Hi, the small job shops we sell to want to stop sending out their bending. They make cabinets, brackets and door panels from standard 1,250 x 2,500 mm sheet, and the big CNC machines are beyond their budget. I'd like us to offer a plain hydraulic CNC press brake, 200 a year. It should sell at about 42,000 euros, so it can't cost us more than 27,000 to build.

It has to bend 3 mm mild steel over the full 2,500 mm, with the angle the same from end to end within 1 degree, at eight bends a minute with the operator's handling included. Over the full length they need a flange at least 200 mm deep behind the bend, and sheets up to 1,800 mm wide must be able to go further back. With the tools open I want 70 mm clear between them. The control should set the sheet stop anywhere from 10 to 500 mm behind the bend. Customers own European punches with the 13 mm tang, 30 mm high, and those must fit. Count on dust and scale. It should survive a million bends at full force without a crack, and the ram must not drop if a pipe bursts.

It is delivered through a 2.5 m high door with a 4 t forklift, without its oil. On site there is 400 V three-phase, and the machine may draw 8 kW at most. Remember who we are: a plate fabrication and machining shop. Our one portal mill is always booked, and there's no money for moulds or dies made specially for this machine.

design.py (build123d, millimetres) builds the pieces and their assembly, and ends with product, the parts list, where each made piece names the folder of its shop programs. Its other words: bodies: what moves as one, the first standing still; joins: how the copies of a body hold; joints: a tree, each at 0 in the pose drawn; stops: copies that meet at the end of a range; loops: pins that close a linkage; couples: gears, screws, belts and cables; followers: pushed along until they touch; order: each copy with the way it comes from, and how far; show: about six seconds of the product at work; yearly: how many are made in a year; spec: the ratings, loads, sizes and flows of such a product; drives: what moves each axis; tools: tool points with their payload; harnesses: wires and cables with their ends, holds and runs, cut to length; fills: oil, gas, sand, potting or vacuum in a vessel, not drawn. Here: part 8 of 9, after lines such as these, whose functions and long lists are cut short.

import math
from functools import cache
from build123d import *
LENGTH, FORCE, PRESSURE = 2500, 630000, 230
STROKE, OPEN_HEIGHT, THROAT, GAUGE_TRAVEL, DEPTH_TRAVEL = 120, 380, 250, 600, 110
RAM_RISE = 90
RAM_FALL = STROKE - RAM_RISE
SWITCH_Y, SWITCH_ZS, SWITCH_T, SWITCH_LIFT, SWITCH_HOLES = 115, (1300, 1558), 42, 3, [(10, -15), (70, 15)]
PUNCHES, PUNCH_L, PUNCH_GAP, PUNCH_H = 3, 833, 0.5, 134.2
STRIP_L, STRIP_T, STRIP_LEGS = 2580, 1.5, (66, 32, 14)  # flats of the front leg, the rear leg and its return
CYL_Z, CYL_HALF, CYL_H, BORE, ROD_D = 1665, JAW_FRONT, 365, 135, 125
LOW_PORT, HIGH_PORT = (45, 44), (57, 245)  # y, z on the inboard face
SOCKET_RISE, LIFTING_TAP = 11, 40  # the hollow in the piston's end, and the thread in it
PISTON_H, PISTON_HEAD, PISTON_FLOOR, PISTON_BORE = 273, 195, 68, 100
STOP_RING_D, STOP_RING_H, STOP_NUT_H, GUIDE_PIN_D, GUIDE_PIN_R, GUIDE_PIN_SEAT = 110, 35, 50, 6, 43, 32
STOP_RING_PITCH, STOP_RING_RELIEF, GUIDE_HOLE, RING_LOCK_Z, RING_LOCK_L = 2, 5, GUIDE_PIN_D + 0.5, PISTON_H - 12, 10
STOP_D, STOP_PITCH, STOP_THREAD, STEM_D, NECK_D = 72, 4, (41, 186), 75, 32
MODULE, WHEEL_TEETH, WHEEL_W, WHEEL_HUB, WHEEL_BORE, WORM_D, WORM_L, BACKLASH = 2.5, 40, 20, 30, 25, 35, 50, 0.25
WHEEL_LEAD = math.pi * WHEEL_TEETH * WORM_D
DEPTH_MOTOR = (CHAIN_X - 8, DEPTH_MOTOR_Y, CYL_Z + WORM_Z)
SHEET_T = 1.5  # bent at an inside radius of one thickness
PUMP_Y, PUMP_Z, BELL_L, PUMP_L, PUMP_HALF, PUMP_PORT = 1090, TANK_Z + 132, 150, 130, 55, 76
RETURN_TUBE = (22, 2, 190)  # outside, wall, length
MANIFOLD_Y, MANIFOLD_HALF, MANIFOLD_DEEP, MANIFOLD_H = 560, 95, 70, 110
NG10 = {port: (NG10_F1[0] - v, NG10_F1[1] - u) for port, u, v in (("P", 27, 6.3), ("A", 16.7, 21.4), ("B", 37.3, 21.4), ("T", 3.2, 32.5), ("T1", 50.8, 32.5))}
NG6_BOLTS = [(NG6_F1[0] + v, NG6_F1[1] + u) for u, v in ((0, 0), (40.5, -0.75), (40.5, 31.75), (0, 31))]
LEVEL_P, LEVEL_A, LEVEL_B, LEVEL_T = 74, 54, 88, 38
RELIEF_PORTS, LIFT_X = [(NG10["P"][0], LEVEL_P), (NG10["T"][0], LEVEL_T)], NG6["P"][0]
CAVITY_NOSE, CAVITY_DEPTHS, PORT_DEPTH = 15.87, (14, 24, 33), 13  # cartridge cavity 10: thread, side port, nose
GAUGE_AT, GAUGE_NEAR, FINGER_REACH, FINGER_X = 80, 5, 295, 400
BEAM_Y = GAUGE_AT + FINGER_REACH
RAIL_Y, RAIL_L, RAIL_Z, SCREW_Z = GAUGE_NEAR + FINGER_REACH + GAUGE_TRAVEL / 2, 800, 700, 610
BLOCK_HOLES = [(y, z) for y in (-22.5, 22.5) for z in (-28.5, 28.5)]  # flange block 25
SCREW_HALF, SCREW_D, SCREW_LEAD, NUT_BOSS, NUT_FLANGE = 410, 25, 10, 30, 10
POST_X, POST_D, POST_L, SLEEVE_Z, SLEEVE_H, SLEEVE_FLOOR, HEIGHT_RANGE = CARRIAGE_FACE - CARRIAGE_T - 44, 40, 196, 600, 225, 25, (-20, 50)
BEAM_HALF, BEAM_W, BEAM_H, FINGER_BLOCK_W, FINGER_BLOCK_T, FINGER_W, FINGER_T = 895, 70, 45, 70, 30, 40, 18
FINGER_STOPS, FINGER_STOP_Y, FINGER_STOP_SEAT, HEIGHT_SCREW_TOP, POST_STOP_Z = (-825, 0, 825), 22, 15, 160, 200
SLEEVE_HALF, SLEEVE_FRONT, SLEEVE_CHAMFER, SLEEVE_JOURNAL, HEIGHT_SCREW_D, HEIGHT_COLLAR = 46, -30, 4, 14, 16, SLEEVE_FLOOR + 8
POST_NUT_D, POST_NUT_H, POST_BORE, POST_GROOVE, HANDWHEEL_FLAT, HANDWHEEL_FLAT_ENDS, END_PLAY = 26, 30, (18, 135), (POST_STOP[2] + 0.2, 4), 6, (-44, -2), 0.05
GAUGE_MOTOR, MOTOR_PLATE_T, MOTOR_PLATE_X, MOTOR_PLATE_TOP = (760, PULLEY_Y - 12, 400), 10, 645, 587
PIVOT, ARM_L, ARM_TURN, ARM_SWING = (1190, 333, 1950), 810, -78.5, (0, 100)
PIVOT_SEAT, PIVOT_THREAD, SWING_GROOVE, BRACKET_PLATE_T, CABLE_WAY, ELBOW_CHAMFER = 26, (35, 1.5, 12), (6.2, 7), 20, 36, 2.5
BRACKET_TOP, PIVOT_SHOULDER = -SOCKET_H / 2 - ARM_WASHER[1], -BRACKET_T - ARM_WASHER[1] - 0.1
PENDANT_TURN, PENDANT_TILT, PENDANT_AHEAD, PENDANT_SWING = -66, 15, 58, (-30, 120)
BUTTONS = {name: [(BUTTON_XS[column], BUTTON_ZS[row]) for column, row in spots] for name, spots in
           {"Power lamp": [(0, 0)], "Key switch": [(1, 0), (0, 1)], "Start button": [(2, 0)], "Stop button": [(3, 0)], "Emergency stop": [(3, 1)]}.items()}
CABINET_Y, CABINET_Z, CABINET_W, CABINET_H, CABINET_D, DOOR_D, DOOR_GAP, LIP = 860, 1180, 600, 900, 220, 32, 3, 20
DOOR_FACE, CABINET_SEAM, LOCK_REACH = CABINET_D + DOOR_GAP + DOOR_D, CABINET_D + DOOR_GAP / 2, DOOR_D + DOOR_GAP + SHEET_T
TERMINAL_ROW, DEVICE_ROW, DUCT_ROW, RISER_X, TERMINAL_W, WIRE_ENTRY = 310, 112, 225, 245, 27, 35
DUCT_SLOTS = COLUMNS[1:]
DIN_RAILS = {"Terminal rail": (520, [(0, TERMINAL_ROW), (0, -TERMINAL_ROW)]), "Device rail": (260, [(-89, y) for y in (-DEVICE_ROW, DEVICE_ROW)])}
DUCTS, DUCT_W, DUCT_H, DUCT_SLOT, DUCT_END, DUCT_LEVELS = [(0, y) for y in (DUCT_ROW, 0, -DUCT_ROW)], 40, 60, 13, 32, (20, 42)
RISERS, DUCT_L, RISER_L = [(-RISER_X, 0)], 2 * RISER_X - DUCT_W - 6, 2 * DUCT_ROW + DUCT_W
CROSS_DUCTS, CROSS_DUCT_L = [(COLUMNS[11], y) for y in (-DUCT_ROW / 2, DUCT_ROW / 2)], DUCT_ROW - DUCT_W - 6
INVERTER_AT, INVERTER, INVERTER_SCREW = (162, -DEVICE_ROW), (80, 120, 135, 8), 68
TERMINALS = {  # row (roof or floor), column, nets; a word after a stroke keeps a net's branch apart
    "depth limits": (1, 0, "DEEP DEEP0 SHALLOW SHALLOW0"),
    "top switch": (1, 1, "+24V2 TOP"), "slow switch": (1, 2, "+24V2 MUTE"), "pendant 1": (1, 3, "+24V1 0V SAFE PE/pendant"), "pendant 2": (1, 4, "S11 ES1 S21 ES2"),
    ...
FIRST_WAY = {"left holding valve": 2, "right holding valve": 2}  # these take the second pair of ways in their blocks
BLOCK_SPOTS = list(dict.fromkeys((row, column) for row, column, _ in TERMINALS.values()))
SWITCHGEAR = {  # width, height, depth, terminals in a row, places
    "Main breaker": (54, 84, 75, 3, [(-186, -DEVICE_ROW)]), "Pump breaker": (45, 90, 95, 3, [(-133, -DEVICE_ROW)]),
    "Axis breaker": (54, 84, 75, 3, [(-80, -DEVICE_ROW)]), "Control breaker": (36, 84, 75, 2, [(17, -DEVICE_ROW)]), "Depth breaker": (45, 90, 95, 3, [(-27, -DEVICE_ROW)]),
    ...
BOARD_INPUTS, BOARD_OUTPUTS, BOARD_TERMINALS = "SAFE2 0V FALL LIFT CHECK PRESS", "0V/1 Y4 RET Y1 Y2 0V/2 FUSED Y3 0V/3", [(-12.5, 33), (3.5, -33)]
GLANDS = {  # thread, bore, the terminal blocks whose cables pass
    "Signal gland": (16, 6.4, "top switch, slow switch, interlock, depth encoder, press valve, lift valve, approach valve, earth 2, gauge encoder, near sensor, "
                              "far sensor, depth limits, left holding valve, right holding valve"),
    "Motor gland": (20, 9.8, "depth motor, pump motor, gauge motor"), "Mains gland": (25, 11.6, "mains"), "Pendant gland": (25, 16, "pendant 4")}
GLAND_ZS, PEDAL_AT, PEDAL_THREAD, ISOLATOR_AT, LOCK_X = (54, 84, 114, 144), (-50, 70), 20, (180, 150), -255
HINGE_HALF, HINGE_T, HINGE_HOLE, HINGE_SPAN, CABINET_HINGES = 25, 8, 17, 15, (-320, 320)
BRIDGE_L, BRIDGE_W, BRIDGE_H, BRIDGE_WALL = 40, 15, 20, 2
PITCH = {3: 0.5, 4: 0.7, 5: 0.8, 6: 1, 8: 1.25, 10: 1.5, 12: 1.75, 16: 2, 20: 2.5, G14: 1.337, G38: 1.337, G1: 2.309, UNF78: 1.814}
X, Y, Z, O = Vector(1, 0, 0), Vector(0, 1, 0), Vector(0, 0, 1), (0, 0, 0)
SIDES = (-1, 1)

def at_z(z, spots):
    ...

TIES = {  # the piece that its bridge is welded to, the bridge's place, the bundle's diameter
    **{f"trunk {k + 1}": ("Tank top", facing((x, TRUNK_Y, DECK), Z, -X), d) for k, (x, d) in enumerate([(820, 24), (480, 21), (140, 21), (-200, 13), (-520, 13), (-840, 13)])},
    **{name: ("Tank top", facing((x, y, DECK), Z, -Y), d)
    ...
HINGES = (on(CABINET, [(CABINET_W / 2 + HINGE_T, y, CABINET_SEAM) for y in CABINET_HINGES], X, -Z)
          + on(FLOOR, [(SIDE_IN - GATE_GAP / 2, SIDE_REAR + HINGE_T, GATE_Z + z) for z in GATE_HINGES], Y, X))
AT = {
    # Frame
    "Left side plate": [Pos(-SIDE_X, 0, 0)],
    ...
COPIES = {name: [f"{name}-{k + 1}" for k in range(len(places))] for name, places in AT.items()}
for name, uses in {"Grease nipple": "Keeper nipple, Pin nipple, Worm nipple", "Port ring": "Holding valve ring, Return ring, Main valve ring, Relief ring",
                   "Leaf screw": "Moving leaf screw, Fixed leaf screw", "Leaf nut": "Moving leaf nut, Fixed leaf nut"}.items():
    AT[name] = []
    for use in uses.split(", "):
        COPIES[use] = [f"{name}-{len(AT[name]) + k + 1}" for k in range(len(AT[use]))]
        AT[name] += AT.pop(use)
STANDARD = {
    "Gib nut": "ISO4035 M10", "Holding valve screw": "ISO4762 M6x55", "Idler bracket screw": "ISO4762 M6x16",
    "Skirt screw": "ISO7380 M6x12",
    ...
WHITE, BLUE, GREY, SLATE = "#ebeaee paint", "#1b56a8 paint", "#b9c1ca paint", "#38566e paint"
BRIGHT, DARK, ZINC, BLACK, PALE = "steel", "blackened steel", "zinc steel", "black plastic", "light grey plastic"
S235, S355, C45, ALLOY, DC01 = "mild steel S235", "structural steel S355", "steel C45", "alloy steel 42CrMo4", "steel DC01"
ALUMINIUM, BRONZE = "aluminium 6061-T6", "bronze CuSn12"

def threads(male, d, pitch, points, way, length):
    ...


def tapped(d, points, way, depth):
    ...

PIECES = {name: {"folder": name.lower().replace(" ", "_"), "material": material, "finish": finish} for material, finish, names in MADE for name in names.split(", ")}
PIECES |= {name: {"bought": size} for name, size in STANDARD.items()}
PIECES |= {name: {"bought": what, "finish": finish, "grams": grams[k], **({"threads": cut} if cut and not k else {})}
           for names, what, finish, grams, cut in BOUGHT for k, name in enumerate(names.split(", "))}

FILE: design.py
for names, more in {
    "Bent strip": {"prop": True},
    "Holder screw, Jaw screw, Levelling screw, Cover screw, Locator bolt": {"finish": DARK},
    "Wiper, Rod seal, Stem seal, Piston seal, Gauge buffer, Gate buffer": {"material": "rubber PU"},
    "Gland seal, Shaft seal": {"material": "rubber NBR"},
    "Link belt, Motor belt, Height belt": {"material": "rubber CR"},
    "Rod band, Piston band": {"flexible": True, "material": "PTFE"},
    "Arm pivot": {"threads": threads(True, *PIVOT_THREAD[:2], [(0, 0, PIVOT_SHOULDER)], -Z, PIVOT_THREAD[2])},
    "Tank union, Fill union": {"finish": WHITE, "material": S235},
    "Torsion bush, Pin bush, Arm bush, Arm washer": {"material": BRONZE},
    "Die screw": {"material": S235},
    "Die knob": {"finish": BLACK},
    "Controller display": {"finish": "#0d93a8 plastic"},
    "Rail block": {"threads": tapped(8, [(z, y, 22) for y, z in BLOCK_HOLES], Z, 14)},
    "Lock spindle": {"threads": tapped(6, [(0, 0, -LOCK_REACH)], Z, 12)},
    "Piston": {"threads": threads(False, STOP_RING_D, STOP_RING_PITCH, [(0, 0, PISTON_H)], -Z, STOP_RING_H - STOP_RING_RELIEF)
                          + tapped(16, [(0, 0, SOCKET_RISE)], Z, LIFTING_TAP - SOCKET_RISE)},
    "Manifold": {"threads": tapped(5, at_z(MANIFOLD_H, NG6_BOLTS), -Z, 12)},
    "Stop ring": {"threads": threads(True, STOP_RING_D, STOP_RING_PITCH, [O], Z, STOP_RING_H)},
    "Stop nut": {"threads": threads(False, STOP_D, STOP_PITCH, [O], Z, STOP_NUT_H)},
    "Stop screw": {"threads": threads(True, STOP_D, STOP_PITCH, [(0, 0, STOP_THREAD[0])], Z, STOP_THREAD[1] - STOP_THREAD[0])},
    "Post nut": {"threads": tapped(HEIGHT_SCREW_D, [O], Z, POST_NUT_H)},
    "Height screw": {"threads": threads(True, HEIGHT_SCREW_D, PITCH[HEIGHT_SCREW_D], [(0, 0, HEIGHT_SCREW_TOP)], -Z, HEIGHT_SCREW_TOP - HEIGHT_COLLAR - 5)},
}.items():
    for name in names.split(", "):
        PIECES[name] |= more


def every(names, share=0, of=1):
    """The copies of these pieces, or one of several equal shares of them; a name with a number is that copy."""
    found = []
    for name in names.split(", "):
        count = len(COPIES.get(name, [])) // of
        found += COPIES[name][share * count:(share + 1) * count] if name in COPIES else [name]
    return found


def place_of(copy):
    name, _, number = copy.rpartition("-")
    return Plane(AT[name][int(number) - 1])


def of_hinges(names, gate):
    """The copies that belong to the hinges of the cabinet's door, or to those of the gate."""
    return [copy for k in range(len(HINGES)) if (k >= len(CABINET_HINGES)) == gate for copy in every(names, k, len(HINGES))]


def joined(names, hosts, how):
    """Shares the copies of each piece out evenly among the hosts."""
    hosts = every(hosts)
    return [[copy, host, how] for name in names.split(", ") for k, host in enumerate(hosts) for copy in every(name, k, len(hosts))]


def put(names, way, travel):
    return [{"put": every(names) if isinstance(names, str) else names, "from": way, "travel": travel}]


def led(names, *path):
    return [{"put": every(names), "path": list(path)}]


def fit(names, travel=None, sense=1):
    """Steps that bring copies in along their own z; a screw travels its length."""
    ways = {}
    for copy in every(names) if isinstance(names, str) else names:
        far = travel or int((STANDARD[copy.rpartition("-")[0]] + "x55").split("x")[1]) + 3
        ways.setdefault((tuple(round(sense * v, 6) + 0 for v in place_of(copy).z_dir), far), []).append(copy)
    return [{"put": group, "from": way, "travel": far} for (way, far), group in ways.items()]


def singly(steps):
    return [{**step, "put": [copy]} for step in steps for copy in step["put"]]


def fed(names, *path):
    """Brings copies in one by one, round a corner."""
    return singly(led(names, *path))


def laid(names, how):
    return [{"put": [copy], "in_place": how} for copy in every(names)]


def aside(name, steps):
    return [{"group": name, "steps": steps}]


def joint(name, kind, parent, at, axis, span=None, **more):
    """Each joint moves the body of its own name."""
    return {"name": name, "type": kind, "on": parent, "moves": name, "at": place_of(at).origin if isinstance(at, str) else at, "axis": axis,
            **({"range": span} if span else {}), **more}


HANDS = [(0, 1, "left"), (1, 2, "right")]  # share, copy number, word
SIDE_PLATES, BARRELS, EARTH_SET = "Left side plate, Right side plate", "Left cylinder, Right cylinder", "Earth stud, Earth lock washer, Earth washer, Earth nut"
KNOBS = ["front left knob", "front right knob", "rear left knob", "rear right knob"]
SEGMENTS = ["left punch", "middle punch", "right punch"]  # they slide out of the loosened jaws to the left, one after the other
DEPTH_RANGE = (-RAM_FALL, DEPTH_TRAVEL - RAM_FALL)
FINGER_PLAY = FINGER_BLOCK_W / 2 + 4
FINGER_RANGES = [(FINGER_STOPS[k] + FINGER_PLAY - s * FINGER_X, FINGER_STOPS[k + 1] - FINGER_PLAY - s * FINGER_X) for k, s in enumerate(SIDES)]

BODIES = {
    "frame": every("Bed"),
    "ram": every("Ram, Ram rib, Slide block, Slide screw, Front liner, Side liner, Keeper, Keeper liner, Keeper screw, Keeper nipple, Way wiper, Wiper plate, "
                 "Wiper screw, Keeper wiper, Keeper wiper plate, Keeper wiper screw, Dog bar, Dog bar screw, Dog, Dog screw, Holder, Wedge, Wedge screw, Clamp plate, "
                 "Jaw plate, Holder screw, Jaw screw, Jaw spring, Jaw stop, Rib gusset, Gib, Gib screw, Gib nut, Keeper shim, "
                 "Lug, Lug shim, Lug bolt, Pin bush-2, Pin bush-4, Piston, Piston seal, Piston band, Guide pin, Stop ring, "
                 "Ring lock screw, Rod seat, Lifting screw, Seat screw"),
    **{name: [punch] for name, punch in zip(SEGMENTS, every("Punch"))},
    "torsion shaft": every("Torsion tube, Journal, Lever, Pin bush-1, Pin bush-3"),
    "depth stop": ["Stop nut-2"],
    "left depth stop": ["Stop nut-1"],
    "cross shaft": every("Cross shaft, Worm, Worm bearing inner, Coupling half, Coupling screw, Worm sprocket, Sprocket key, Sprocket screw-2, Encoder hub-1, "
                         "Depth switch hub"),
    "depth motor": every("Depth motor shaft, Motor sprocket, Sprocket screw-1"),
    "pump": every("Pump motor shaft, Pump coupling, Pump coupling screw, Pump shaft"),
    "back gauge": every("Carriage, Rail block, Carriage screw, Nut housing, Nut housing screw, Ball nut, Ball nut screw, Post sleeve, Sleeve screw, Post stop, Post stop nut, "
                        "Height belt, Idler bracket, Idler bracket screw, Idler stud-2, Idler washer-2, Idler nut-2"),
    "gauge motor": every("Gauge motor shaft, Motor pulley, Pulley screw-3"),
    "idler": ["Idler roller-1"],
    "height idler": ["Idler roller-2"],
    "gauge height": every("Gauge beam, Post, Post nut, Post screw, Beam bush, Finger stop"),
    "die": every("Die"),
    "work": every("Bent strip"),
    "slow switch": ["Switch plunger-1"],
    "top switch": ["Switch plunger-2"],
    "pendant arm": every("Arm knuckle, Arm pivot, Pivot nut, Swing pin-1, Arm tube, Arm elbow, Drop tube, Swivel spigot, Arm screw, Spigot screw"),
    "pendant": every("Swivel collar, Swing pin-2, Drag screw-2, Collar screw, Pendant box, Pendant bezel, Pendant panel, Pendant screw, Pendant foot, Pendant foot screw, "
                     "Pendant handle, Handle screw, Controller, Controller display, Controller screw, Legend plate, Stop legend, " + ", ".join(BUTTONS))
               + every("Button nut")[:6] + every(EARTH_SET, 2, 3) + every("Tie bridge")[-1:],
    "cabinet door": every("Cabinet door, Door end, Door seal, Lock barrel, Button nut-7") + of_hinges("Moving leaf, Moving leaf screw, Moving leaf nut", False)
                    + every(EARTH_SET, 1, 3),
    "door lock": every("Lock spindle, Lock cam, Cam bolt"),
    "rear gate": every("Rear gate, Gate rail, Gate stile, Gate handle, Gate handle screw, Gate magnet, Gate magnet screw")
    + of_hinges("Moving leaf, Moving leaf screw, Moving leaf nut", True),
    **{name: every("Die screw, Die knob", k, 4) for k, name in enumerate(KNOBS)},
    **{f"{hand} {body}": every(names, k, 2) for k, _, hand in HANDS for body, names in {
        "link": "Link, Link pin, Pin keeper, Pin keeper bolt, Pin nipple",
        "stop screw": "Stop screw, Thrust shaft washer, Thrust ring, Worm wheel, Wheel key, Wheel washer, Wheel bolt",
        "ball screw": "Ball screw, Screw locknut, Screw pulley, Pulley key, Pulley screw",
        "handwheel": "Height screw, Height pulley, Handwheel, Handwheel screw",
        "finger": "Finger block, Finger, Finger screw, Finger bolt, Clamp lever"}.items()},
}
BODIES["right ball screw"].append("Encoder hub-2")

JOINTS = [
    joint("ram", "slide", "frame", "Ram-1", Z, (-RAM_FALL, RAM_RISE)),
    joint("torsion shaft", "hinge", "frame", "Torsion tube-1", X),
    joint("depth stop", "slide", "frame", "Stop nut-2", Z, DEPTH_RANGE, after={"ram": RAM_RISE}),
    joint("left depth stop", "slide", "frame", "Stop nut-1", Z),
    joint("cross shaft", "hinge", "frame", "Cross shaft-1", X),
    joint("depth motor", "hinge", "frame", DEPTH_MOTOR, X),
    joint("pump", "hinge", "frame", "Pump motor shaft-1", X),
    joint("back gauge", "slide", "frame", (0, BEAM_Y, RAIL_Z), Y, (GAUGE_NEAR - GAUGE_AT, GAUGE_NEAR + GAUGE_TRAVEL - GAUGE_AT), after={"ram": RAM_RISE}),
    joint("gauge motor", "hinge", "frame", GAUGE_MOTOR, Y),
    joint("idler", "hinge", "frame", "Idler roller-1", Y),
    joint("gauge height", "slide", "back gauge", "Post-1", Z, HEIGHT_RANGE),
    joint("height idler", "hinge", "back gauge", "Idler roller-2", Z),
    *[joint(name, "screw", "frame", knob, place_of(knob).z_dir, (0, 1800), pitch=PITCH[12]) for name, knob in zip(KNOBS, every("Die screw"))],
    joint("die", "slide", "frame", "Die-1", -X, (0, LENGTH), comes_out=True, lifts_off=True, after={"ram": RAM_RISE, **{name: 360 for name in KNOBS}}),
    joint("work", "slide", "die", "Bent strip-1", -X, (0, STRIP_L), loose=True),
    *[joint(name, "slide", "ram", f"Punch-{k + 1}", -X, (0, LENGTH), comes_out=True, after={"ram": RAM_RISE} | dict.fromkeys(SEGMENTS[:k], LENGTH),
            holds_by=[every("Jaw plate", k, PUNCHES)[1], f"Punch-{k + 1}"]) for k, name in enumerate(SEGMENTS)],
    joint("slow switch", "slide", "frame", "Switch plunger-1", Y, (-SWITCH_LIFT, 2)),
    joint("top switch", "slide", "frame", "Switch plunger-2", Y, (0, SWITCH_LIFT + 2)),
    joint("pendant arm", "hinge", "frame", PIVOT, Z, ARM_SWING, holds_by=["Drag screw-1", "Arm pivot-1"]),
    joint("pendant", "hinge", "pendant arm", "Swivel collar-1", Z, PENDANT_SWING, holds_by=["Drag screw-2", "Swivel spigot-1"]),
    joint("cabinet door", "hinge", "frame", "Fixed leaf-1", Z, (0, 180), after={"door lock": 90}),
    joint("door lock", "hinge", "cabinet door", "Lock spindle-1", X, (0, 90), holds_by=["Lock barrel-1", "Lock spindle-1"]),
    joint("rear gate", "hinge", "frame", "Fixed leaf-3", -Z, (0, 180)),
]
STOPS = [{"joint": name, "at": end, "between": pair} for name, span, pair in (
    ("pendant arm", ARM_SWING, ["Swing pin-1", "Arm bracket-1"]), ("pendant", PENDANT_SWING, ["Swing pin-2", "Swivel spigot-1"]),
    ("depth stop", DEPTH_RANGE[:1], ["Stop nut-2", "Piston-2"]), ("depth stop", DEPTH_RANGE[1:], ["Stop nut-2", "Stop screw-2"]),
    ("gauge height", HEIGHT_RANGE, ["Post-1", "Post stop-1"]),
    ("cabinet door", [0], ["Door seal-1", "Cabinet-1"]), ("cabinet door", [180], ["Moving leaf-1", "Fixed leaf-1"]),
    ("rear gate", [0], ["Rear gate-1", "Gate buffer-1"]), ("rear gate", [180], ["Moving leaf-3", "Fixed leaf-3"])) for end in span]
for k, n, hand in HANDS:
    JOINTS += [
        joint(f"{hand} link", "hinge", "torsion shaft", f"Pin bush-{2 * n - 1}", X),
        joint(f"{hand} stop screw", "hinge", "frame", f"Worm wheel-{n}", Z),
        joint(f"{hand} ball screw", "hinge", "frame", f"Ball screw-{n}", Y),
        joint(f"{hand} handwheel", "hinge", "back gauge", f"Height screw-{n}", Z),
        joint(f"{hand} finger", "slide", "gauge height", f"Finger block-{n}", X, FINGER_RANGES[k], holds_by=[f"Finger block-{n}", "Gauge beam-1"]),
    ]
    STOPS += [{"joint": f"{hand} finger", "at": end, "between": [f"Finger block-{n}", f"Finger stop-{n + e}"]} for e, end in enumerate(FINGER_RANGES[k])]
COUPLES = [
    *[{"follows": f"{hand} handwheel", "drive": "gauge height", "ratio": -360 / PITCH[HEIGHT_SCREW_D], "between": [f"Height screw-{n}", f"Post nut-{n}"]}
      for _, n, hand in HANDS],
    {"follows": "left handwheel", "drive": "right handwheel", "between": ["Height pulley-1", "Height pulley-2"], "belt": "Height belt-1"},
    {"follows": "height idler", "drive": "right handwheel", "between": ["Idler roller-2", "Height pulley-2"], "belt": "Height belt-1", "crossed": True},
    {"follows": "right stop screw", "drive": "depth stop", "ratio": -360 / STOP_PITCH, "between": ["Stop screw-2", "Stop nut-2"]},
    {"follows": "cross shaft", "drive": "right stop screw", "ratio": WHEEL_TEETH, "between": ["Worm-2", "Worm wheel-2"]},
    {"follows": "left stop screw", "drive": "cross shaft", "ratio": 1 / WHEEL_TEETH, "between": ["Worm wheel-1", "Worm-1"]},
    {"follows": "left depth stop", "drive": "left stop screw", "ratio": -STOP_PITCH / 360, "between": ["Stop nut-1", "Stop screw-1"]},
    {"follows": "right ball screw", "drive": "back gauge", "ratio": -360 / SCREW_LEAD, "between": ["Ball screw-2", "Ball nut-2"], "unit": True},
    {"follows": "left ball screw", "drive": "right ball screw", "between": ["Screw pulley-1", "Screw pulley-2"], "belt": "Link belt-1"},
    {"follows": "idler", "drive": "right ball screw", "between": ["Idler roller-1", "Screw pulley-2"], "belt": "Link belt-1", "crossed": True},
    {"follows": "depth motor", "drive": "cross shaft", "between": ["Motor sprocket-1", "Worm sprocket-1"], "belt": "Chain-1"},
    {"follows": "gauge motor", "drive": "right ball screw", "between": ["Motor pulley-1", "Screw pulley-2"], "belt": "Motor belt-1"},
]

JOINS = [
    # MAG fillet welds
    *[[f"{name}-1", plate, "weld"] for name in ("Bed", "Cross tube", "Tank trough", "Tank top") for plate in every(SIDE_PLATES)],
    *joined("Way, Cylinder mount, Mount doubler, Housing pad", SIDE_PLATES, "weld"),
    *joined("Mount doubler", "Cylinder mount", "weld"),  # the mount's seams are bevelled and welded through
    # the throat doublers have a fillet round the rim; at the throat and at both ends they are bevelled, and welded flush
    *joined("Inner throat doubler, Rail pad", SIDE_PLATES, "weld"),
    # the seams at the feet of mount and mount doubler are welded through; they and the ends of the way's seams are ground smooth
    *joined("Inner throat doubler", "Mount doubler", "weld"),
    *joined("Inner throat doubler", "Way", "weld"),
    *joined("Inner throat doubler, Left throat doubler, Right throat doubler", "Bed", "weld"),
    *[[f"{hand} throat doubler-1", host, "weld"] for n, hand in ((1, "Left"), (2, "Right")) for host in (f"{hand} side plate-1", f"Cylinder mount-{n}", f"Way-{n}")],
    *joined("Thin rail pad", "Inner throat doubler", "weld"),
    *joined("Foot", SIDE_PLATES + ", " + SIDE_PLATES, "weld"),
    *joined("Table", "Bed", "weld"),
    *joined("Tank top, Baffle, Pump shelf, Pipe lug, Drain boss, Tank union, Fill union", "Tank trough", "weld"),
    *joined("Return tube, Manifold pad", "Tank top", "weld"),
    *joined("Shelf rib", "Pump shelf", "weld"),
    *joined("Motor shelf, Motor plate", "Right side plate", "weld"),
    *joined("Arm bracket", "Bracket plate", "weld"),
    *joined("Motor plate", "Cross tube", "weld"),
    *joined("Ram rib, Rib gusset", "Ram", "weld"),
    *joined("Rib gusset", "Ram rib", "weld"),
    *joined("Gate rail, Gate stile", "Rear gate", "weld"),
    *[[stile, rail, "weld"] for stile in every("Gate stile") for rail in every("Gate rail")],
    *joined("Guard foot", "Chain guard", "weld"),
    *joined("Cabinet roof, Cabinet floor", "Cabinet", "weld"),
    *joined("Door end", "Cabinet door", "weld"),
    *joined("Journal, Lever", "Torsion tube", "weld"),
    *joined("Rail bar", "Left rail bed, Right rail bed", "weld"),
    *joined("Front liner", "Slide block", "glue"),
    *joined("Side liner", "Gib", "glue"),
    *joined("Keeper liner", "Keeper", "glue"),
    *joined("Door seal", "Cabinet door", "glue"),
    *joined("Torsion bush", "Torsion housing", "press"),
    *joined("Pin bush", "Lever-1, Lug-1, Lever-2, Lug-2", "press"),
    *joined("Guide pin", "Piston", "press"),
    *joined("Housing dowel", "Housing pad", "press"),
    *joined("Housing dowel", "Torsion housing", "press"),
    *joined("Shaft seal", "Bearing cap", "press"),
    *joined("Thrust shaft washer", "Stop screw", "press"),
    *joined("Worm bearing inner", "Worm", "press"),
    *joined("Post nut", "Post", "press"),
    *joined("Finger stop", "Gauge beam", "press"),
    *joined("Swing pin", "Arm knuckle, Swivel collar", "press"),
    *joined("Arm pivot", "Arm knuckle", "press"),
    *joined("Arm bush", "Arm bracket", "press"),
    *joined("Cable bush", "Right side plate", "press"),
    *joined("Fixed leaf nut", "Cabinet", "press"),
    *[[nut, host, "press"] for gate, host in ((False, "Cabinet door-1"), (True, "Rear gate-1")) for nut in of_hinges("Moving leaf nut", gate)],
    *joined("Board standoff", "Mounting plate", "press"),
    *joined("Encoder hub", "Worm-1, Ball screw-2", "clamp"),
    *joined("Depth switch hub", "Worm-2", "clamp"),
    *joined("Coupling half", "Worm", "clamp"),
    *joined("Coupling half", "Cross shaft", "clamp"),
    *joined("Main breaker, Control breaker, Pump breaker, Axis breaker, Depth breaker", "Device rail-1", "snap"),
    *joined("Power supply, Safety relay, Pedal relay, Pump contactor, Depth contactor", "Device rail-2", "snap"),
    *joined("Fuse block", "Terminal rail-2", "snap"),
    *[[block, every("Terminal rail")[row < 0], "snap"] for block, (row, _) in zip(every("Terminal block"), BLOCK_SPOTS)],
    *joined("Duct cover", "Wire duct", "snap"),
    *joined("Riser cover", "Riser duct", "snap"),
    *joined("Cross duct cover", "Cross duct", "snap"),
    *joined("Filter vent", "Cabinet", "snap"),
    *joined("Earth stud", "Cabinet, Cabinet door, Pendant box", "press"),
    *[[bridge, host if "-" in host else f"{host}-1", "weld"] for bridge, (host, *_) in zip(every("Tie bridge"), TIES.values())],
    *joined("Die pad", "Table", "rests"),
    # Cutting rings
    *[[tube, end, "crimp"] for tube, ends in {
        "Press feed-1": "Union-1, Tee-1", "Lift feed-1": "Union-2, Tee-2", "Pilot feed-1": "Pilot union, Pilot tee", "Pump pipe-1": "Pump elbow, Check union",
        "Press pipe-1": "Tee-1, Elbow-1", "Press pipe-2": "Tee-1, Elbow-2", "Lift pipe-1": "Tee-2, Elbow-3", "Lift pipe-2": "Tee-2, Elbow-4",
        "Pilot pipe-1": "Pilot tee, Pilot elbow-1", "Pilot pipe-2": "Pilot tee, Pilot elbow-2", "Suction pipe-1": "Tank union, Pump case",
        "Fill pipe-1": "Fill union-1, Prefill valve-1", "Fill pipe-2": "Fill union-2, Prefill valve-2"}.items() for end in every(ends)],
]


def frame_steps():
    tank = (put("Tank trough", Z, 300) + put("Baffle", Z, 260) + fit("Drain boss, Tank union, Fill union", 40)
            + aside("tank top", put("Tank top", Z, 50) + put("Return tube", -Z, 50) + put("Manifold pad", Z, 50)) + put("@tank top", Z, 220)
            + put("Pump shelf", -Z, 50) + put("Shelf rib", -Z, 50) + put("Pipe lug", -Y, 50))
    sides = [step for k, n, hand in HANDS for step in aside(f"{hand} side", put(f"{hand.capitalize()} side plate", Z, 100) + put(f"Inner throat doubler-{n}", X * -SIDES[k], 50)
                                                            + put(f"{hand.capitalize()} throat doubler", X * SIDES[k], 50))]
    return (sides + put("@left side", Z, 100) + put("Cross tube", X, 100) + put("Motor plate", Z, 50) + aside("tank", tank) + put("@tank", X, 100)
            + put("@right side", X, 100) + put("Bed", -Y, 100) + put("Table", -Y, 200) + put("Way", -Y, 50) + put("Cylinder mount", -Y, 50)
            + put("Mount doubler-1", X, 100) + put("Mount doubler-2", -X, 100) + fit("Rail pad, Thin rail pad", 50)
            + fit("Housing pad", 50) + put("Motor shelf", Z, 50) + put("Foot", Z, 60) + fit("Levelling screw") + put("Floor disc", -Z, 20)
            + fit(every("Tie bridge")[:-1], 20))


def cylinder_steps(k, n, hand):
    """One cylinder with its worm gear, built and tested on the bench."""
    def own(names):
        return every(names, k, 2)

    piston = (put(own("Piston"), Z, 50) + put(own("Guide pin"), Z, 240) + put(own("Stop nut"), Z, 90) + put(own("Stop ring"), Z, 40)
              + fit(own("Ring lock screw"), 25) + laid(f"Piston seal-{n}, Piston band-{n}", "opened"))
    gland = put(own("Gland"), Z, 50) + laid(f"Wiper-{n}, Rod seal-{n}, Rod band-{n}, Gland seal-{n}", "opened")
    gear = (put(own("Worm housing"), Z, 50) + fit(own("Worm"), 200) + fit(own("Worm bearing inner, Worm bearing outer"), 110)
            + [step for cap, lip in zip(own("Bearing cap"), own("Shaft seal"))
               for step in aside(cap.lower(), fit(cap, 20) + fit(lip, 20, -1)) + put(f"@{cap.lower()}", place_of(cap).z_dir, 100)]
            + fit("Encoder case-1, Encoder hub-1" if hand == "left" else "Depth switch case, Depth switch hub", 35) + fit(own("Cap screw"), 70)
            + (put("Sprocket key", -Y, 10) + fit("Worm sprocket", 70) + fit("Sprocket screw-2") if hand == "right" else []))
    return aside(f"{hand} cylinder", put(f"{hand.capitalize()} cylinder", Z, 50) + laid(f"Stem seal-{n}", "opened")
                 + aside(f"{hand} piston", piston) + put(f"@{hand} piston", -Z, 160) + aside(f"{hand} gland", gland) + put(f"@{hand} gland", -Z, 260)
                 + fit(own("Gland screw")) + put(own("Rod seat"), -Z, 30) + fit(own("Lifting screw"), 55)
                 + put(own("Thrust race, Thrust shaft washer"), Z, 90) + put(own("Thrust ring"), Z, 60)
                 + put(own("Stop screw"), Z, 340) + put(own("Collar washer"), Z, 70)
                 + aside(f"{hand} worm gear", gear) + put(f"@{hand} worm gear", Z, 70)
                 + [{"put": own("Worm wheel"), "from": Z, "travel": 60, "lead": WHEEL_LEAD, "at": place_of(f"Worm wheel-{n}").origin}]
                 + put(own("Wheel key"), Z, 60) + put(own("Wheel washer"), Z, 40) + fit(own("Wheel bolt"), 50)
                 + put(own("Worm lid"), Z, 20) + fit(own("Worm box screw")) + fit(own("Worm nipple"), 10))


def pin_steps(share):
    """The upper or the lower pin of both links."""
    steps = []
    for k in (share, share + 2):
        steps += (fit(every("Link pin", k, 4), 90) + led(f"Pin keeper-{k + 1}", place_of(f"Pin keeper-{k + 1}").y_dir * -6, place_of(f"Pin keeper-{k + 1}").z_dir * 30)
                  + fit(every("Pin keeper bolt", k, 4)) + fit(every("Pin nipple", k, 4), 10))
    return steps


def ram_steps():
    shaft = (put("Torsion tube", Z, 50) + fit("Journal", 50) + put("Lever-1", -X, 240) + put("Lever-2", X, 240) + fit("Pin bush-1, Pin bush-3", 50)
             + [step for _, n, hand in HANDS for step in aside(f"{hand} housing", fit(f"Torsion housing-{n}", 50) + fit(f"Torsion bush-{n}", 60))
                + put(f"@{hand} housing", X * SIDES[n - 1], 80)])
    ram = (put("Ram", Z, 50) + put("Ram rib", Y, 50) + put("Rib gusset", Y, 150) + put("Lug shim", Z, 20) + put("Lug", Z, 50)
           + fit("Pin bush-2, Pin bush-4", 50) + fit("Lug bolt") + put("Slide block", Y, 50)
           + fit("Slide screw", 70) + put("Front liner", Y, 50)
           + [step for _, n, hand in HANDS for step in aside(f"{hand} gib", put(f"Gib-{n}", Y, 50) + put(f"Side liner-{n}", X * SIDES[n - 1], 20))
              + put(f"@{hand} gib", Y, 50)]
           + fit("Gib screw", 50) + fit("Gib nut", 15) + put("Dog bar", Y, 50) + fit("Dog bar screw", 80) + put("Dog", Y, 20)
           + fit("Dog screw", 25) + put("Way wiper", Z, 20) + put("Wiper plate", Z, 20) + fit("Wiper screw"))
    return (aside("torsion shaft", shaft) + led("@torsion shaft", Z * -500, Y * 1400) + fit("Grease elbow", 15)
            + fed("Housing screw-7", X * -80, Y * -60, Z * -400) + singly(fit([copy for copy in every("Housing screw") if copy != "Housing screw-7"], 80))
            + singly(fit("Housing dowel", 82)) + put("Link", -Z, 90) + pin_steps(0) + put("Cylinder key", -Y, 30) + fit("Key screw", 35)
            + [step for k, n, hand in HANDS for step in cylinder_steps(k, n, hand) + put(f"@{hand} cylinder", -Y, 200)] + fit("Cylinder screw")
            + [step for _, n, hand in HANDS for step in aside(f"{hand} holding valve", put(f"Holding valve-{n}", Z, 20) + fit(f"Port ring-{n}", 10, -1))
               + put(f"@{hand} holding valve", X * -SIDES[n - 1], 150)]
            + fit("Holding valve screw", 65) + put("Fill pipe", -Y, 40) + fit("Elbow-3, Elbow-4", 20)
            + [step for _, n, hand in HANDS for step in aside(f"{hand} prefill valve", put(f"Prefill valve-{n}", Z, 20) + fit(f"Prefill ring-{n}", 10, -1))
               + put(f"@{hand} prefill valve", -Y, 200)]
            + fit("Prefill screw", 90) + fit("Elbow-1, Elbow-2, Pilot elbow", 20)
            + [step for line, fitting, way in (("Lift", "Tee-2", Z), ("Press", "Tee-1", Y), ("Pilot", "Pilot tee", Y))
               for step in aside(f"{line} line", put(fitting, Z, 30) + put(f"{line} pipe-1", -X, 30) + put(f"{line} pipe-2", X, 30)) + put(f"@{line} line", way, 26)
               + led(f"{line} feed", Y * 25, Z * 400)]
            + aside("pipe bracket", put("Pipe bracket", Z, 20) + put("Pipe clamp-1, Pipe clamp-3, Pilot clamp-1", X, 20)) + put("@pipe bracket", -X, 60)
            + fit("Pipe bracket bolt") + fit("Pipe clamp-2, Pipe clamp-4, Pilot clamp-2", 30) + fit("Pipe clamp screw", 50)
            + aside("ram", ram) + led("@ram", Z * -92, Y * -400) + led("Seat screw", Z * 36, Y * -120) + pin_steps(1) + put("Keeper shim", Y, 20)
            + [step for k, n, hand in HANDS for step in aside(f"{hand} keeper", put(f"Keeper-{n}", Y, 30) + put(f"Keeper liner-{n}", -Y, 20) + fit(f"Grease nipple-{n}", 10)
                                                          + put(f"Keeper wiper-{n}", Z, 20) + put(f"Keeper wiper plate-{n}", Z, 20) + fit(every("Keeper wiper screw", k, 2)))
               + led(f"@{hand} keeper", Y * 6, X * (-14 * SIDES[k]), Y * 200)]
            + fit("Keeper screw") + put("Limit switch, Switch plunger", X, 60) + fit("Switch screw")
            + put("Cross shaft", Z, 200) + put("Coupling half-1, Coupling half-3", Z, 40) + put("Coupling half-2, Coupling half-4", -Z, 30)
            + fit(every("Coupling screw", 0, 4) + every("Coupling screw", 2, 4))
            + fed(", ".join(every("Coupling screw", 1, 4) + every("Coupling screw", 3, 4)), Z * -38, Y * 90, Z * 300)
            + aside("depth motor", put("Depth motor case, Depth motor shaft", Z, 50) + fit("Motor sprocket", 30) + fit("Sprocket screw-1")) + put("@depth motor", Z, 100)
            + fed("Depth motor washer, Depth motor bolt", Z * -42, X * -230, Z * 300) + fed("Depth motor nut-1, Depth motor nut-3", Z * 11, Y * -50, Z * 200)
            + fed("Depth motor nut-2, Depth motor nut-4", Z * 11, Y * 50, Z * 200) + laid("Chain", "wound")
            + aside("chain guard", put("Chain guard", Z, 20) + put("Guard foot", X, 20)) + put("@chain guard", Z, 200)
            + fed("Left coupling guard, Right coupling guard", Y * 85, Z * 200) + fit("Guard screw"))


def power_steps():
    valves = (put("Manifold", Z, 50) + fit("Port plug", 15) + fit("Main valve ring", 10) + put("Main valve", Z, 30) + fit("Main valve screw", 100)
              + put("Stack stud", Z, 20)
              + [step for k, valve in enumerate(("Overload valve", "Throttle valve", "Approach valve")) for step in fit(every("Stack ring", k, 3), 10) + put(valve, Z, 160)]
              + put("Stack nut", Z, 20) + fit("Relief ring", 10) + put("Relief valve", Y, 100) + fit("Relief valve screw", 70)
              + fit("Counterbalance valve", 50) + fit("Pressure gauge", 20) + fit("Check union, Union, Pilot union", 20))
    pump = (put("Pump motor case, Pump motor shaft", Z, 50) + fit("Pump coupling", 60) + fit("Pump coupling screw", 25) + fit("Bell housing", 140) + singly(fit("Bell bolt"))
            + fit("Pump case, Pump shaft", 70) + fed("Pump bolt", X * 31, Z * 100) + fit("Pump elbow", 20))
    return (led("Suction elbow-1", Y * -100, Z * 250) + led("Suction elbow-2", Z * -20, Y * -100, Z * 300) + led("Strainer", Y * -40, Z * 300)
            + fit(every("Level gauge ring", 0, 2), 10) + put("Level gauge", Y, 20) + fit(every("Level gauge ring", 1, 2), 10)
            + fit("Level gauge bolt", 40) + fed("Level gauge nut", Y * -90, Z * 200)
            + put("Lid gasket", Z, 20) + put("Tank lid", Z, 20) + fit("Lid bolt") + fit("Breather, Drain plug", 20) + fit("Return ring", 10)
            + aside("valve block", valves) + led("@valve block", Y * 30, Z * 200) + fit("Manifold screw", 130) + put("Suction pipe", Y, 30)
            + aside("pump set", pump) + put("@pump set", Y, 450) + fed("Pump motor bolt-1, Pump motor bolt-3", Z * 33, Y * -45, Z * 400)
            + fit("Pump motor bolt-2, Pump motor bolt-4") + led("Pump pipe", X * 30, Z * 300))


def gauge_steps():
    steps = []
    for k, n, hand in HANDS:
        def own(names):
            return every(names, k, 2)

        inward = X * -SIDES[k]
        screw = (put(own("Carriage"), Z, 50) + put(own("Nut housing"), -inward, 30) + fit(own("Nut housing screw"), 35)
                 + put(own("Ball screw, Ball nut"), Y * SIDES[k], 900) + fit(own("Ball nut screw")) + fit(own("Fixed support"), 120)
                 + fit(own("Screw locknut"), 80) + fit(own("Floating support"), 60) + put(own("Pulley key"), inward, 10) + fit(own("Screw pulley"), 60) + fit(f"Pulley screw-{n}")
                 + (fit("Encoder case-2, Encoder hub-2", 35) + fit("Encoder screw", 50) if hand == "right" else []))
        post = (put(own("Post sleeve"), Z, 50) + put(own("Height screw"), Z, 260) + fit(own("Height pulley"), 60)
                + put(own("Handwheel"), -Z, 30) + fit(own("Handwheel screw"))
                + aside(f"{hand} post with nut", put(own("Post"), Z, 50) + put(own("Post nut"), -Z, 40)) + put(f"@{hand} post with nut", Z, 180)
                + fit(own("Post stop"), 20) + fit(own("Post stop nut"), 15))
        steps += (aside(f"{hand} gauge side", put(f"{hand.capitalize()} rail bed", Z, 50) + fit(own("Rail bar"), 30) + fit(own("Rail, Rail block"), 30)
                        + fit(own("Rail screw")[5:], 40) + [{**step, "aside": {runner: Y * 300 for runner in own("Rail block")}} for step in fit(own("Rail screw")[:5], 40)]
                        + fit(own("Gauge buffer"), 40) + fit(every("Buffer screw", k, 3), 45) + (fit("Gauge sensor", 30) + fit("Sensor screw") if hand == "right" else [])
                        + aside(f"{hand} gauge screw", screw) + put(f"@{hand} gauge screw", inward, 90) + fit(own("Support screw"), 70) + fit(own("Carriage screw"), 30))
                  + led(f"@{hand} gauge side", inward * 60, Z * 60, inward * 340, Y * 1300) + singly(fit(own("Rail bed screw"), 140))
                  + aside(f"{hand} post", post) + put(f"@{hand} post", inward, 50) + fit(own("Sleeve screw"), 90))
    beam = (put("Gauge beam", Z, 50) + put("Finger bolt-1", -X, 540) + put("Finger bolt-2", X, 540) + fit("Finger stop") + put("Finger block", Z, 70) + put("Finger", Z, 30)
            + fit("Finger screw", 40) + put("Clamp lever", Z, 30))
    return (steps + aside("gauge beam", beam) + put("@gauge beam", Z, 50) + put("Beam bush", Z, 50) + fit("Post screw", 75)
            + led("Gauge motor case, Gauge motor shaft", Y * -50, X * -400, Y * 700) + fit("Gauge motor washer", 20) + fit("Gauge motor bolt")
            + fit("Motor pulley", 40) + fit("Pulley screw-3") + put("Idler bracket", -X, 30) + fit("Idler bracket screw")
            + fit("Idler stud, Idler roller", 40) + fit("Idler washer", 20) + fit("Idler nut", 20)
            + laid("Motor belt, Link belt, Height belt", "wound") + led("Belt pan", Z * -80, Y * 150) + put("Pulley guard", Y, 100) + fit("Pulley guard screw")
            + put("Belt cover", Z, 160) + fit("Belt cover screw"))


def earth_steps(n):
    return fit(f"Earth stud-{n}", 20, -1) + fit(f"Earth lock washer-{n}", 20) + fit(f"Earth washer-{n}", 20) + fit(f"Earth nut-{n}", 20)


def pendant_steps():
    ahead, up, along = -place_of("Pendant bezel-1").y_dir, place_of("Pendant bezel-1").z_dir, place_of("Arm tube-1").z_dir
    panel = (put("Pendant panel", Z, 50) + put("Pendant bezel", ahead, 20) + put("Controller, Controller display", ahead, 55) + fit("Controller screw")
             + fit("Legend plate, Stop legend", 10) + fit(", ".join(BUTTONS), 55) + fit(every("Button nut")[:6], 55))
    head = (put("Swivel collar", Z, 50) + put("Swing pin-2", -Z, 90) + put("Swivel spigot", -Z, 180) + put("Pendant box", -up, 30)
            + fit("Collar screw") + put("Pendant foot", -up, 30) + fit("Pendant foot screw") + put("Pendant handle", -up, 50) + fit("Handle screw", 75)
            + earth_steps(3) + fit(every("Tie bridge")[-1:], 110))
    return (aside("arm bracket", put("Bracket plate", X, 50) + put("Arm bracket", X, 50) + fit("Arm bush", 30)) + put("@arm bracket", X, 50) + fit("Bracket screw")
            + put("Arm washer", Z, 20)
            + aside("knuckle", put("Arm knuckle", Z, 50) + put("Arm pivot", -Z, 40) + put("Swing pin-1", -Z, 20)) + put("@knuckle", Z, 70) + put("Pivot nut", -Z, 15)
            + put("Arm tube", along, 60) + put("Arm elbow", along, 50) + put("Drop tube", -Z, 40) + aside("pendant", head) + put("@pendant", -Z, 70)
            + fit("Arm screw") + fit("Spigot screw") + fit("Drag screw", 30) + aside("panel", panel) + put("@panel", ahead, 60) + fit("Pendant screw"))


def cabinet_steps():
    def hung(gate):
        return (put(of_hinges("Fixed leaf, Moving leaf", gate), Y, 20) + fit(of_hinges("Fixed leaf screw, Moving leaf screw", gate), 20))

    plate = (put("Mounting plate", X, 50) + fit("Board standoff", 15, -1) + fit(", ".join([*DIN_RAILS, "Wire duct, Riser duct, Cross duct, Inverter"]), 150)
             + fit("Plate screw", 160) + singly(fit(", ".join(SWITCHGEAR), 150)) + fit("Relay board", 150) + fit("Board screw", 150))
    door = (put("Cabinet door", X, 50) + put("Door end-1", -Z, 40) + put("Door end-2", Z, 40)
            + [{"put": of_hinges("Moving leaf nut", False), "path": [Y * -40, X * -50]}] + put("Door seal", -X, 20)
            + fit("Lock barrel, Lock spindle", 45) + fit("Button nut-7", 45) + put("Lock cam", -X, 20) + fit("Cam bolt") + earth_steps(2))
    return (fit("Cable bush", 40) + aside("cabinet", put("Cabinet", X, 50) + put("Cabinet roof", Z, 40) + put("Cabinet floor", -Z, 40)) + put("@cabinet", X, 50)
            + led("Fixed leaf nut", Y * -40, X * 50) + fit("Plate spacer", 240)
            + aside("mounting plate", plate) + put("@mounting plate", X, 240) + fit("Cabinet bolt", 240)
            + fit(", ".join([*GLANDS, "Pedal socket", "Filter vent"]), 20) + fit("Small gland nut, Gland nut, Large gland nut", 20) + led("Isolator", Y * 32, X * 150)
            + fit("Isolator handle", 20) + earth_steps(1) + fit("Frame lock washer", 20) + fit("Frame earth washer", 20) + fit("Frame earth bolt")
            + put("Interlock spacer", X, 30) + put("Gate interlock", X, 30) + fit("Interlock screw", 45) + pendant_steps()
            + fit("Duct cover, Cross duct cover", 170) + led("Riser cover", X * 10, Z * -110, X * 170)
            + aside("cabinet door", door) + led("@cabinet door", Y * 20, X * 50) + hung(False)
            + put("Rear skirt", Y, 60) + [step for k, s in enumerate(SIDES) for step in fed(", ".join(every("Skirt screw", k, 2)), X * (-60 * s), Y * -60, Z * 300)]
            + fit("Gate buffer", 40) + fit(every("Buffer screw", 2, 3), 45)
            + aside("rear gate", put("Rear gate", Y, 50) + put("Gate rail", -Y, 40) + put("Gate stile", -Y, 40)
                    + fit(of_hinges("Moving leaf nut", True), 40) + put("Gate handle", Y, 20) + fit("Gate handle screw")
                    + fit("Gate magnet", 30) + fit("Gate magnet screw"))
            + put("@rear gate", Y, 50) + hung(True))

def tooling_steps():
    return (put("Wedge", -Y, 60) + put("Holder", -Y, 60) + fit("Wedge screw", 35) + put("Clamp plate", -Y, 20) + fit("Holder screw", 40)
            + put("Punch", -Y, 60) + put("Jaw spring", -Y, 40) + put("Jaw plate", -Y, 20) + fit("Jaw screw", 55) + fit("Jaw stop", 50)
            + put("Die", -X, LENGTH + 100)
            + put(every("Table bolt", 0, 2), -X, 850) + put(every("Table bolt", 1, 2), X, 900) + put(every("Die pad", 0, 2), -Y, 60) + put(every("Die pad", 1, 2), Y, 60)
            + put(every("Locator bracket", 0, 2), -Y, 60) + fit("Table washer") + fit("Table nut") + fit(every("Die screw, Die knob", 0, 2), 55)
            + [step for n, s in zip((3, 4), SIDES) for step in aside(f"locator {n}", put(f"Locator bracket-{n}", Z, 20) + fit(f"Die screw-{n}, Die knob-{n}", 55))
               + put(f"@locator {n}", X * s, 260)]
            + fit("Locator bolt") + fit("Cover spacer", 30) + put("Left cover, Right cover", -Y, 350) + fit("Cover screw") + put("Bent strip", -X, LENGTH + 100))


# ======== Oil
# The pump gives 16.2 l/min up to 140 bar and 11.6 l/min from there to 230 bar: 5.2 kW at most.
# In each holding valve a rupture valve shuts at 10 l/min; the relief at 315 bar leads round it.
# A holding valve on each cylinder keeps the ram up; it opens while the down pedal is held, and lies in series with the approach and counterbalance valves.
# The ram falls by its weight and draws oil through the prefill valves, is pressed at full pressure, and is lifted by the ring areas.

def spots_on(copy, *points):
    return [tuple(round(v, 1) for v in place_of(copy).from_local_coords(point)) for point in points]


def oil_line(bar, bore, start, end):
    """start, end: a copy and a point in its passage."""
    return {"of": "mineral oil", "bar": bar, "bore": bore, "in": spots_on(*start)[0], "out": spots_on(*end)[0]}


VALVE_PORTS = {port: ("Main valve-1", (*at, PORT_DEPTH)) for port, at in NG10.items()}
FLOWS = [
    oil_line(0, 20, ("Strainer-1", (0, 0, 60)), ("Pump case-1", (-PUMP_HALF / 2, 0, PUMP_PORT))),
    oil_line(PRESSURE, 8, ("Pump case-1", (0, PUMP_HALF / 2, PUMP_PORT)), VALVE_PORTS["P"]),
    oil_line(3, 8, VALVE_PORTS["T"], ("Return tube-1", (0, 0, 10 - RETURN_TUBE[2]))),
    *[line for n, barrel, x in zip((1, 2), every(BARRELS), (CYL_HALF - 20, 20 - CYL_HALF)) for line in (
        oil_line(PRESSURE, 8, VALVE_PORTS["B"], (f"Elbow-{n}", O)),
        oil_line(PRESSURE, 4, VALVE_PORTS["A"], (f"Pilot elbow-{n}", O)),
        oil_line(PRESSURE, 8, ("Manifold-1", (LIFT_X, 0, LEVEL_A)), (barrel, (x, *LOW_PORT))),
        oil_line(0, 20, (f"Fill union-{n}", O), (barrel, (x, *HIGH_PORT))))],
]


# ======== Wiring
# Mains, 400 V three-phase 16 A: R S T, isolator, R1 S1 T1, main breaker, L1 L2 L3. From there:
#   pump breaker, P1 P2 P3, pump contactor, U1 V1 W1: pump motor, 11 A;
#   depth breaker, D1 D2 D3, reversing contactors, U2 V2 W2: depth motor, 0.6 A;
#   axis breaker, A1 A2 A3, inverter, U3 V3 W3: gauge motor, 1.5 A;
#   control breaker, C1 C2: power supply, 24 V 10 A. Its +24V goes to the fuse block alone: +24V1, 2 A, controller, lamp and key switches;
#   +24V2, 2 A, limit switches, sensors, encoders, pedals and both safety relays; +24V3, 2 A, coils and commands; +24V4, 5 A, valves.
#   Its second minus terminal is bonded to the earth block, so that an earth fault blows the branch's fuse.
# Stop button, emergency stop, gate interlock and, through the pedal socket, the pedal stand's emergency stop lie in both loops of the safety relay
# (S11, ST1, ES1, GS1, S12 and S21, ST2, ES2, GS2, S22). Only the start button resets it, through break contacts of all three contactors (S33, START, OFF1, OFF2, S34).
# Its two contacts feed all that moves. SAFE2, from +24V4, feeds the valves: on the relay board Y1, press, 1.5 A; Y2, lift, 1.5 A; Y3, approach, 1.3 A;
#   from its fuse (FUSED) through the pedal relay Y4, both holding valves, 0.6 A each. SAFE, from +24V3, feeds the pump contactor, the inverter's enable and
#   the controller's outputs: PRESS, LIFT and FALL to the relay board; FWD REV SLOW to the inverter;
#   DEEP and SHALLOW through the depth switch's break contacts (DEEP0, SHALLOW0) to the reversing contactors, which lock each other out (DEEP1, SHALLOW1).
# Two channels each stop the closing stroke. One is the controller, with the board's force-guided relay K1 in Y1. The other is the pedal relay, which reads both contacts
# of the down pedal (PD1; PD2 to PD3). It breaks Y4, the controller's input DOWN, and the press solenoid's return RET, since the pump could drive the ram over the holding
# valves' reliefs. It picks up only if its own contacts have opened and K1's break contact (CHECK) has closed, so a stuck relay bars the next stroke.

POWER_WIRES = {net: (wire, amps) for nets, wire, amps in [
    ("R S T R1 S1 T1 L1 L2 L3", "4 mm2 black", 14), ("P1 P2 P3 U1 V1 W1", "2.5 mm2 black", 11), ("A1 A2 A3 D1 D2 D3 U2 V2 W2 U3 V3 W3 C1 C2", "1.5 mm2 black", 2),
    ("PE", "4 mm2 green-yellow", 0), ("PE/motors", "2.5 mm2 green-yellow", 0), ("PE/inverter PE/supply PE/gauge PE/control", "1.5 mm2 green-yellow", 0),
    ("PE/frame", "10 mm2 green-yellow", 0), ("PE/door", "4 mm2 green-yellow flex", 0)] for net in nets.split()}
WIRES = POWER_WIRES | {net: (wire, amps) for nets, wire, amps in [
    ("+24V", "1.5 mm2 blue flex", 6), ("+24V1 +24V2 +24V3 SAFE", "0.75 mm2 blue flex", 1), ("+24V4 SAFE2", "0.75 mm2 blue flex", 4), ("0V", "0.75 mm2 blue flex", 5),
    (BOARD_OUTPUTS, "0.75 mm2 blue flex", 1.5),
    ("PE/pendant", "0.75 mm2 green-yellow flex", 0)] for net in nets.split()}
SIGNAL_WIRE = ("0.5 mm2 blue flex", 0.2)
SENSOR_CORES, POWER_CORES, CONTROL_CORES = "brown blue black white", "brown black grey green-yellow", "white brown green yellow grey pink blue red black violet"
SLACK, TAUT, END_LENGTHS = 1.01, 35, {"ferrule": 5, "ring": 11, "pluggable": 12}
SCREW_ROWS = {  # nets of the upper and the lower terminals
    "Main breaker-1": ("R1 S1 T1", "L1 L2 L3"), "Pump breaker-1": ("P1 P2 P3", "L1 L2 L3"), "Axis breaker-1": ("A1 A2 A3", "L1 L2 L3"),
    "Control breaker-1": ("C1 C2", "L1 L2"), "Depth breaker-1": ("D1 D2 D3", "L1 L2 L3"), "Pump contactor-1": ("U1 V1 W1 START SAFE", "P1 P2 P3 OFF1 0V"),
    "Depth contactor-1": ("U2 V2 W2 SHALLOW0 DEEP1 OFF2", "D1 D2 D3 SHALLOW1 0V OFF1"), "Depth contactor-2": ("W2 V2 U2 DEEP0 SHALLOW1 OFF2", "D1 D2 D3 DEEP1 0V S34"),
    "Power supply-1": ("+24V 0V PE/control", "C1 C2 PE/supply"), "Fuse block-1": ("+24V +24V1 +24V2 +24V3 +24V4", ""),
    "Safety relay-1": ("+24V2 S11 S12 S33 SAFE SAFE2", "0V S21 S22 S34 +24V3 +24V4"), "Pedal relay-1": ("+24V2 PD1 CHECK DOWN Y4 0V", "0V PD2 PD3 +24V3 FUSED RET"),
    "Inverter-1": ("FWD REV SLOW SAFE 0V A1 A2 A3", "PE/inverter U3 V3 W3 PE/gauge")}
BLOCKS = {name: every("Terminal block")[BLOCK_SPOTS.index(spot[:2])] for name, spot in TERMINALS.items()}
HOLDS = {f"{block} gland": {"by": gland, "at": place_of(gland).from_local_coords((0, 0, 18)), "along": place_of(gland).z_dir}
         for name, (*_, blocks) in GLANDS.items() for block, gland in zip(blocks.split(", "), every(name))}
HOLDS |= {name: {"tie": bridge, "at": place_of(bridge).from_local_coords((0, 0, BRIDGE_H + d / 2)), "along": place_of(bridge).x_dir}
          for (name, (*_, d)), bridge in zip(TIES.items(), every("Tie bridge"))}


def wire_end(copy, by, nets, at, out, row=X, **more):
    """In the coordinates of its piece; nets from pin 1 on."""
    place = place_of(copy)
    return {"on": copy, "by": by, "nets": nets.split(), "at": place.from_local_coords(at), "out": place.from_local_coords(out) - place.origin,
            "row": place.from_local_coords(row) - place.origin, **more}


def screw_row(copy, side, nets, first=0):
    """Ferrules in the upper or lower terminals of switchgear, from the first that they take."""
    w, h, _, ways = SWITCHGEAR.get(copy.rpartition("-")[0], INVERTER)[:4]
    return wire_end(copy, "ferrule", nets, ((first + (len(nets.split()) - ways) / 2) * w / ways, side * h / 2, WIRE_ENTRY), Y * side, pitch=w / ways)


def outgoing(*blocks):
    """The outer rows of terminal blocks."""
    return {f"{name} block": screw_row(BLOCKS[name], TERMINALS[name][0], TERMINALS[name][2], FIRST_WAY.get(name, 0)) for name in blocks}


def earth_ring(n, net, out):
    return wire_end(f"Earth stud-{n}", "ring M6", net, (0, 0, SHEET_T), out, Z)


def free_length(start, points, end):
    """Of a smooth curve that leaves each end or hold in its own direction; the shortest runs lie taut."""
    points = [Vector(start["at"]), *map(Vector, points), Vector(end["at"])]
    ways = [s["out"] if "out" in s else s["along"] * math.copysign(1, s["along"].dot(near - s["at"])) for s, near in ((start, points[1]), (end, points[-2]))]
    curve = Edge.make_spline(points, [ways[0], -ways[1]], scale=False)
    length = curve.length * SLACK if curve.length > TAUT else round(curve.length, 1)
    return math.ceil(length - sum(END_LENGTHS.get(s.get("by", "").partition(" ")[0], 0) for s in (start, end)))


def cores(nets, amps):
    """The colour and current of each core of a cable."""
    colours = POWER_CORES if nets[-1].startswith("PE") else SENSOR_CORES if len(nets) <= 4 else CONTROL_CORES
    return {net: (colour, 0 if net.startswith("PE") else amps) for net, colour in zip(nets, colours.split())}


def harness(name, after, ends, ways, cables=(), style=lambda start, end: {}, wires=WIRES):
    """ways: ends, holds and points in turn; where they part at a point is a breakout. cables: kind, cores, from, to.
    Single wires chain the other pins of each net, and carry the cores on where a jacket is stripped."""
    beside, runs, pins = {}, {}, {}
    strips = {key for key, end in ends.items() if end["by"] == "strip"}
    for a, b in [step for way in ways for step in zip(way, way[1:])] + [step for way in ways for step in zip(way[1:], way)]:
        beside.setdefault(a, {})[b] = isinstance(b, tuple)
    forks = {point: f"fork {k + 1}" for k, point in enumerate(a for a in beside if isinstance(a, tuple) and len(beside[a]) > 2)}
    holds = {key: {"at": a, "along": (Vector(max(beside[a], key=beside[a].get)) - a).normalized()} for a, key in forks.items()}
    holds |= {key: HOLDS[key] for key in beside if key in HOLDS}
    stations = ends | holds
    for way in ([forks.get(item, item) for item in way] for way in ways):
        stops = [k for k, item in enumerate(way) if item in stations]
        for start, *points, end in (way[i:j + 1] for i, j in zip(stops, stops[1:])):
            runs[start, end] = {"via": [start, free_length(stations[start], points, stations[end]), *points, end], **style(start, end)}
    for key, end in ends.items():
        for k, net in enumerate([] if key not in strips and any(key in cable for cable in cables) else end["nets"]):
            pins.setdefault(net, []).append((key, k + 1))
    return {"name": name, "after": after, "holds": holds, "runs": list(runs.values()),
            "ends": {key: {word: end[word] for word in (("board", "ref", "out") if "ref" in end else end) if word != "nets"} for key, end in ends.items()},
            "wires": [[net.partition("/")[0], f"{a}.{i}", f"{b}.{j}", *wires.get(net, SIGNAL_WIRE)]
                      for net, chain in pins.items() for (a, i), (b, j) in zip(chain, chain[1:]) if {a, b} != strips],
            "cables": [{"kind": kind, "from": a, "to": b,
                        "cores": [[net.partition("/")[0], str(k + 1), str(k + 1), *own[net]] for k, net in enumerate(ends[a]["nets"]) if net in own]}
                       for kind, own, a, b in cables]}


def panel_harness(name, power):
    """Power lies low in the ducts and takes the riser; the control wires lie above it and take the cross ducts."""
    trunk, level = (RISERS[0][0], DUCT_LEVELS[0]) if power else (CROSS_DUCTS[0][0], DUCT_LEVELS[1])
    ends, ways = {}, []
    rows = [(f"{copy.lower()} {word}", copy, s, nets) for copy, pair in SCREW_ROWS.items() for word, s, nets in zip(("upper", "lower"), (1, -1), pair)]
    for key, copy, s, nets in rows + [(f"{block} block", BLOCKS[block], -row, nets) for block, (row, _, nets) in TERMINALS.items()]:
        own = [net for net in nets.split() if (net in POWER_WIRES) == power]
        ends |= {key: screw_row(copy, s, " ".join(own), nets.split().index(own[0]) + FIRST_WAY.get(key.removesuffix(" block"), 0))} if own else {}
    if not power:
        ends["pedal"] = wire_end("Pedal socket-1", "solder", "+24V2 PD1 UP PD2 PD3 GS1 S12 GS2 S22", (0, 0, -16), -Z, pitch=2.2)
        for ref, nets, (x, y), s in zip(("J1", "J2"), (BOARD_INPUTS, BOARD_OUTPUTS), BOARD_TERMINALS, (1, -1)):
            ends[ref] = wire_end("Relay board-1", "ferrule", nets, (x, y + 5 * s, 6), Y * s, board="Relay board-1", ref=ref)
    ends = dict(sorted(ends.items(), key=lambda item: (-round(item[1]["at"].Z + 50 * item[1]["out"].Z, -2), item[1]["at"].Y)))
    for key, end in ends.items():
        x, y, _ = place_of("Mounting plate-1").to_local_coords(end["at"])
        column, duct = min(DUCT_SLOTS, key=lambda c: abs(c - x)), min((v for _, v in DUCTS if (v - y) * end["out"].Z > 0), key=lambda v: abs(v - y))
        side = 1 if column < trunk else -1
        lane = [(c + side * TERMINAL_W / 2, duct) for c in DUCT_SLOTS[::side] if 0 <= (c - column) * side < abs(trunk - column)]
        riser = [(trunk, v) for v in ([0.88 * duct, 0.7 * duct, 0.4 * duct] if duct else []) + [-DUCT_W / 2]]
        ways.append([key, *spots_on("Mounting plate-1", *at_z(level, [(column, duct + math.copysign(DUCT_W / 2, y - duct)), *lane, *riser]))])
    if power:
        wall, (y, z) = 18 - CABINET_W / 2, ISOLATOR_AT
        for key, nets, s in (("isolator in", "R S T", 1), ("isolator out", "R1 S1 T1", -1)):
            ends[key] = wire_end("Isolator-1", "ferrule", nets, (0, 27 * s, -30), Y * s, pitch=14)
            round_it = [(wall + 8, y + 80, z - 70), (wall, y + 30, level)] if s > 0 else [(wall + 4, y - 90, z - 60)]
            ways.append([key, *spots_on("Mounting plate-1", *round_it, *at_z(level, [(wall, 40), (wall + 2, 15), (-RISER_X - DUCT_W / 2, 0), (-RISER_X, -DUCT_W / 2)]))])
    return harness(name, "Isolator handle-1", ends, ways, style=lambda start, end: {"dressed": True})
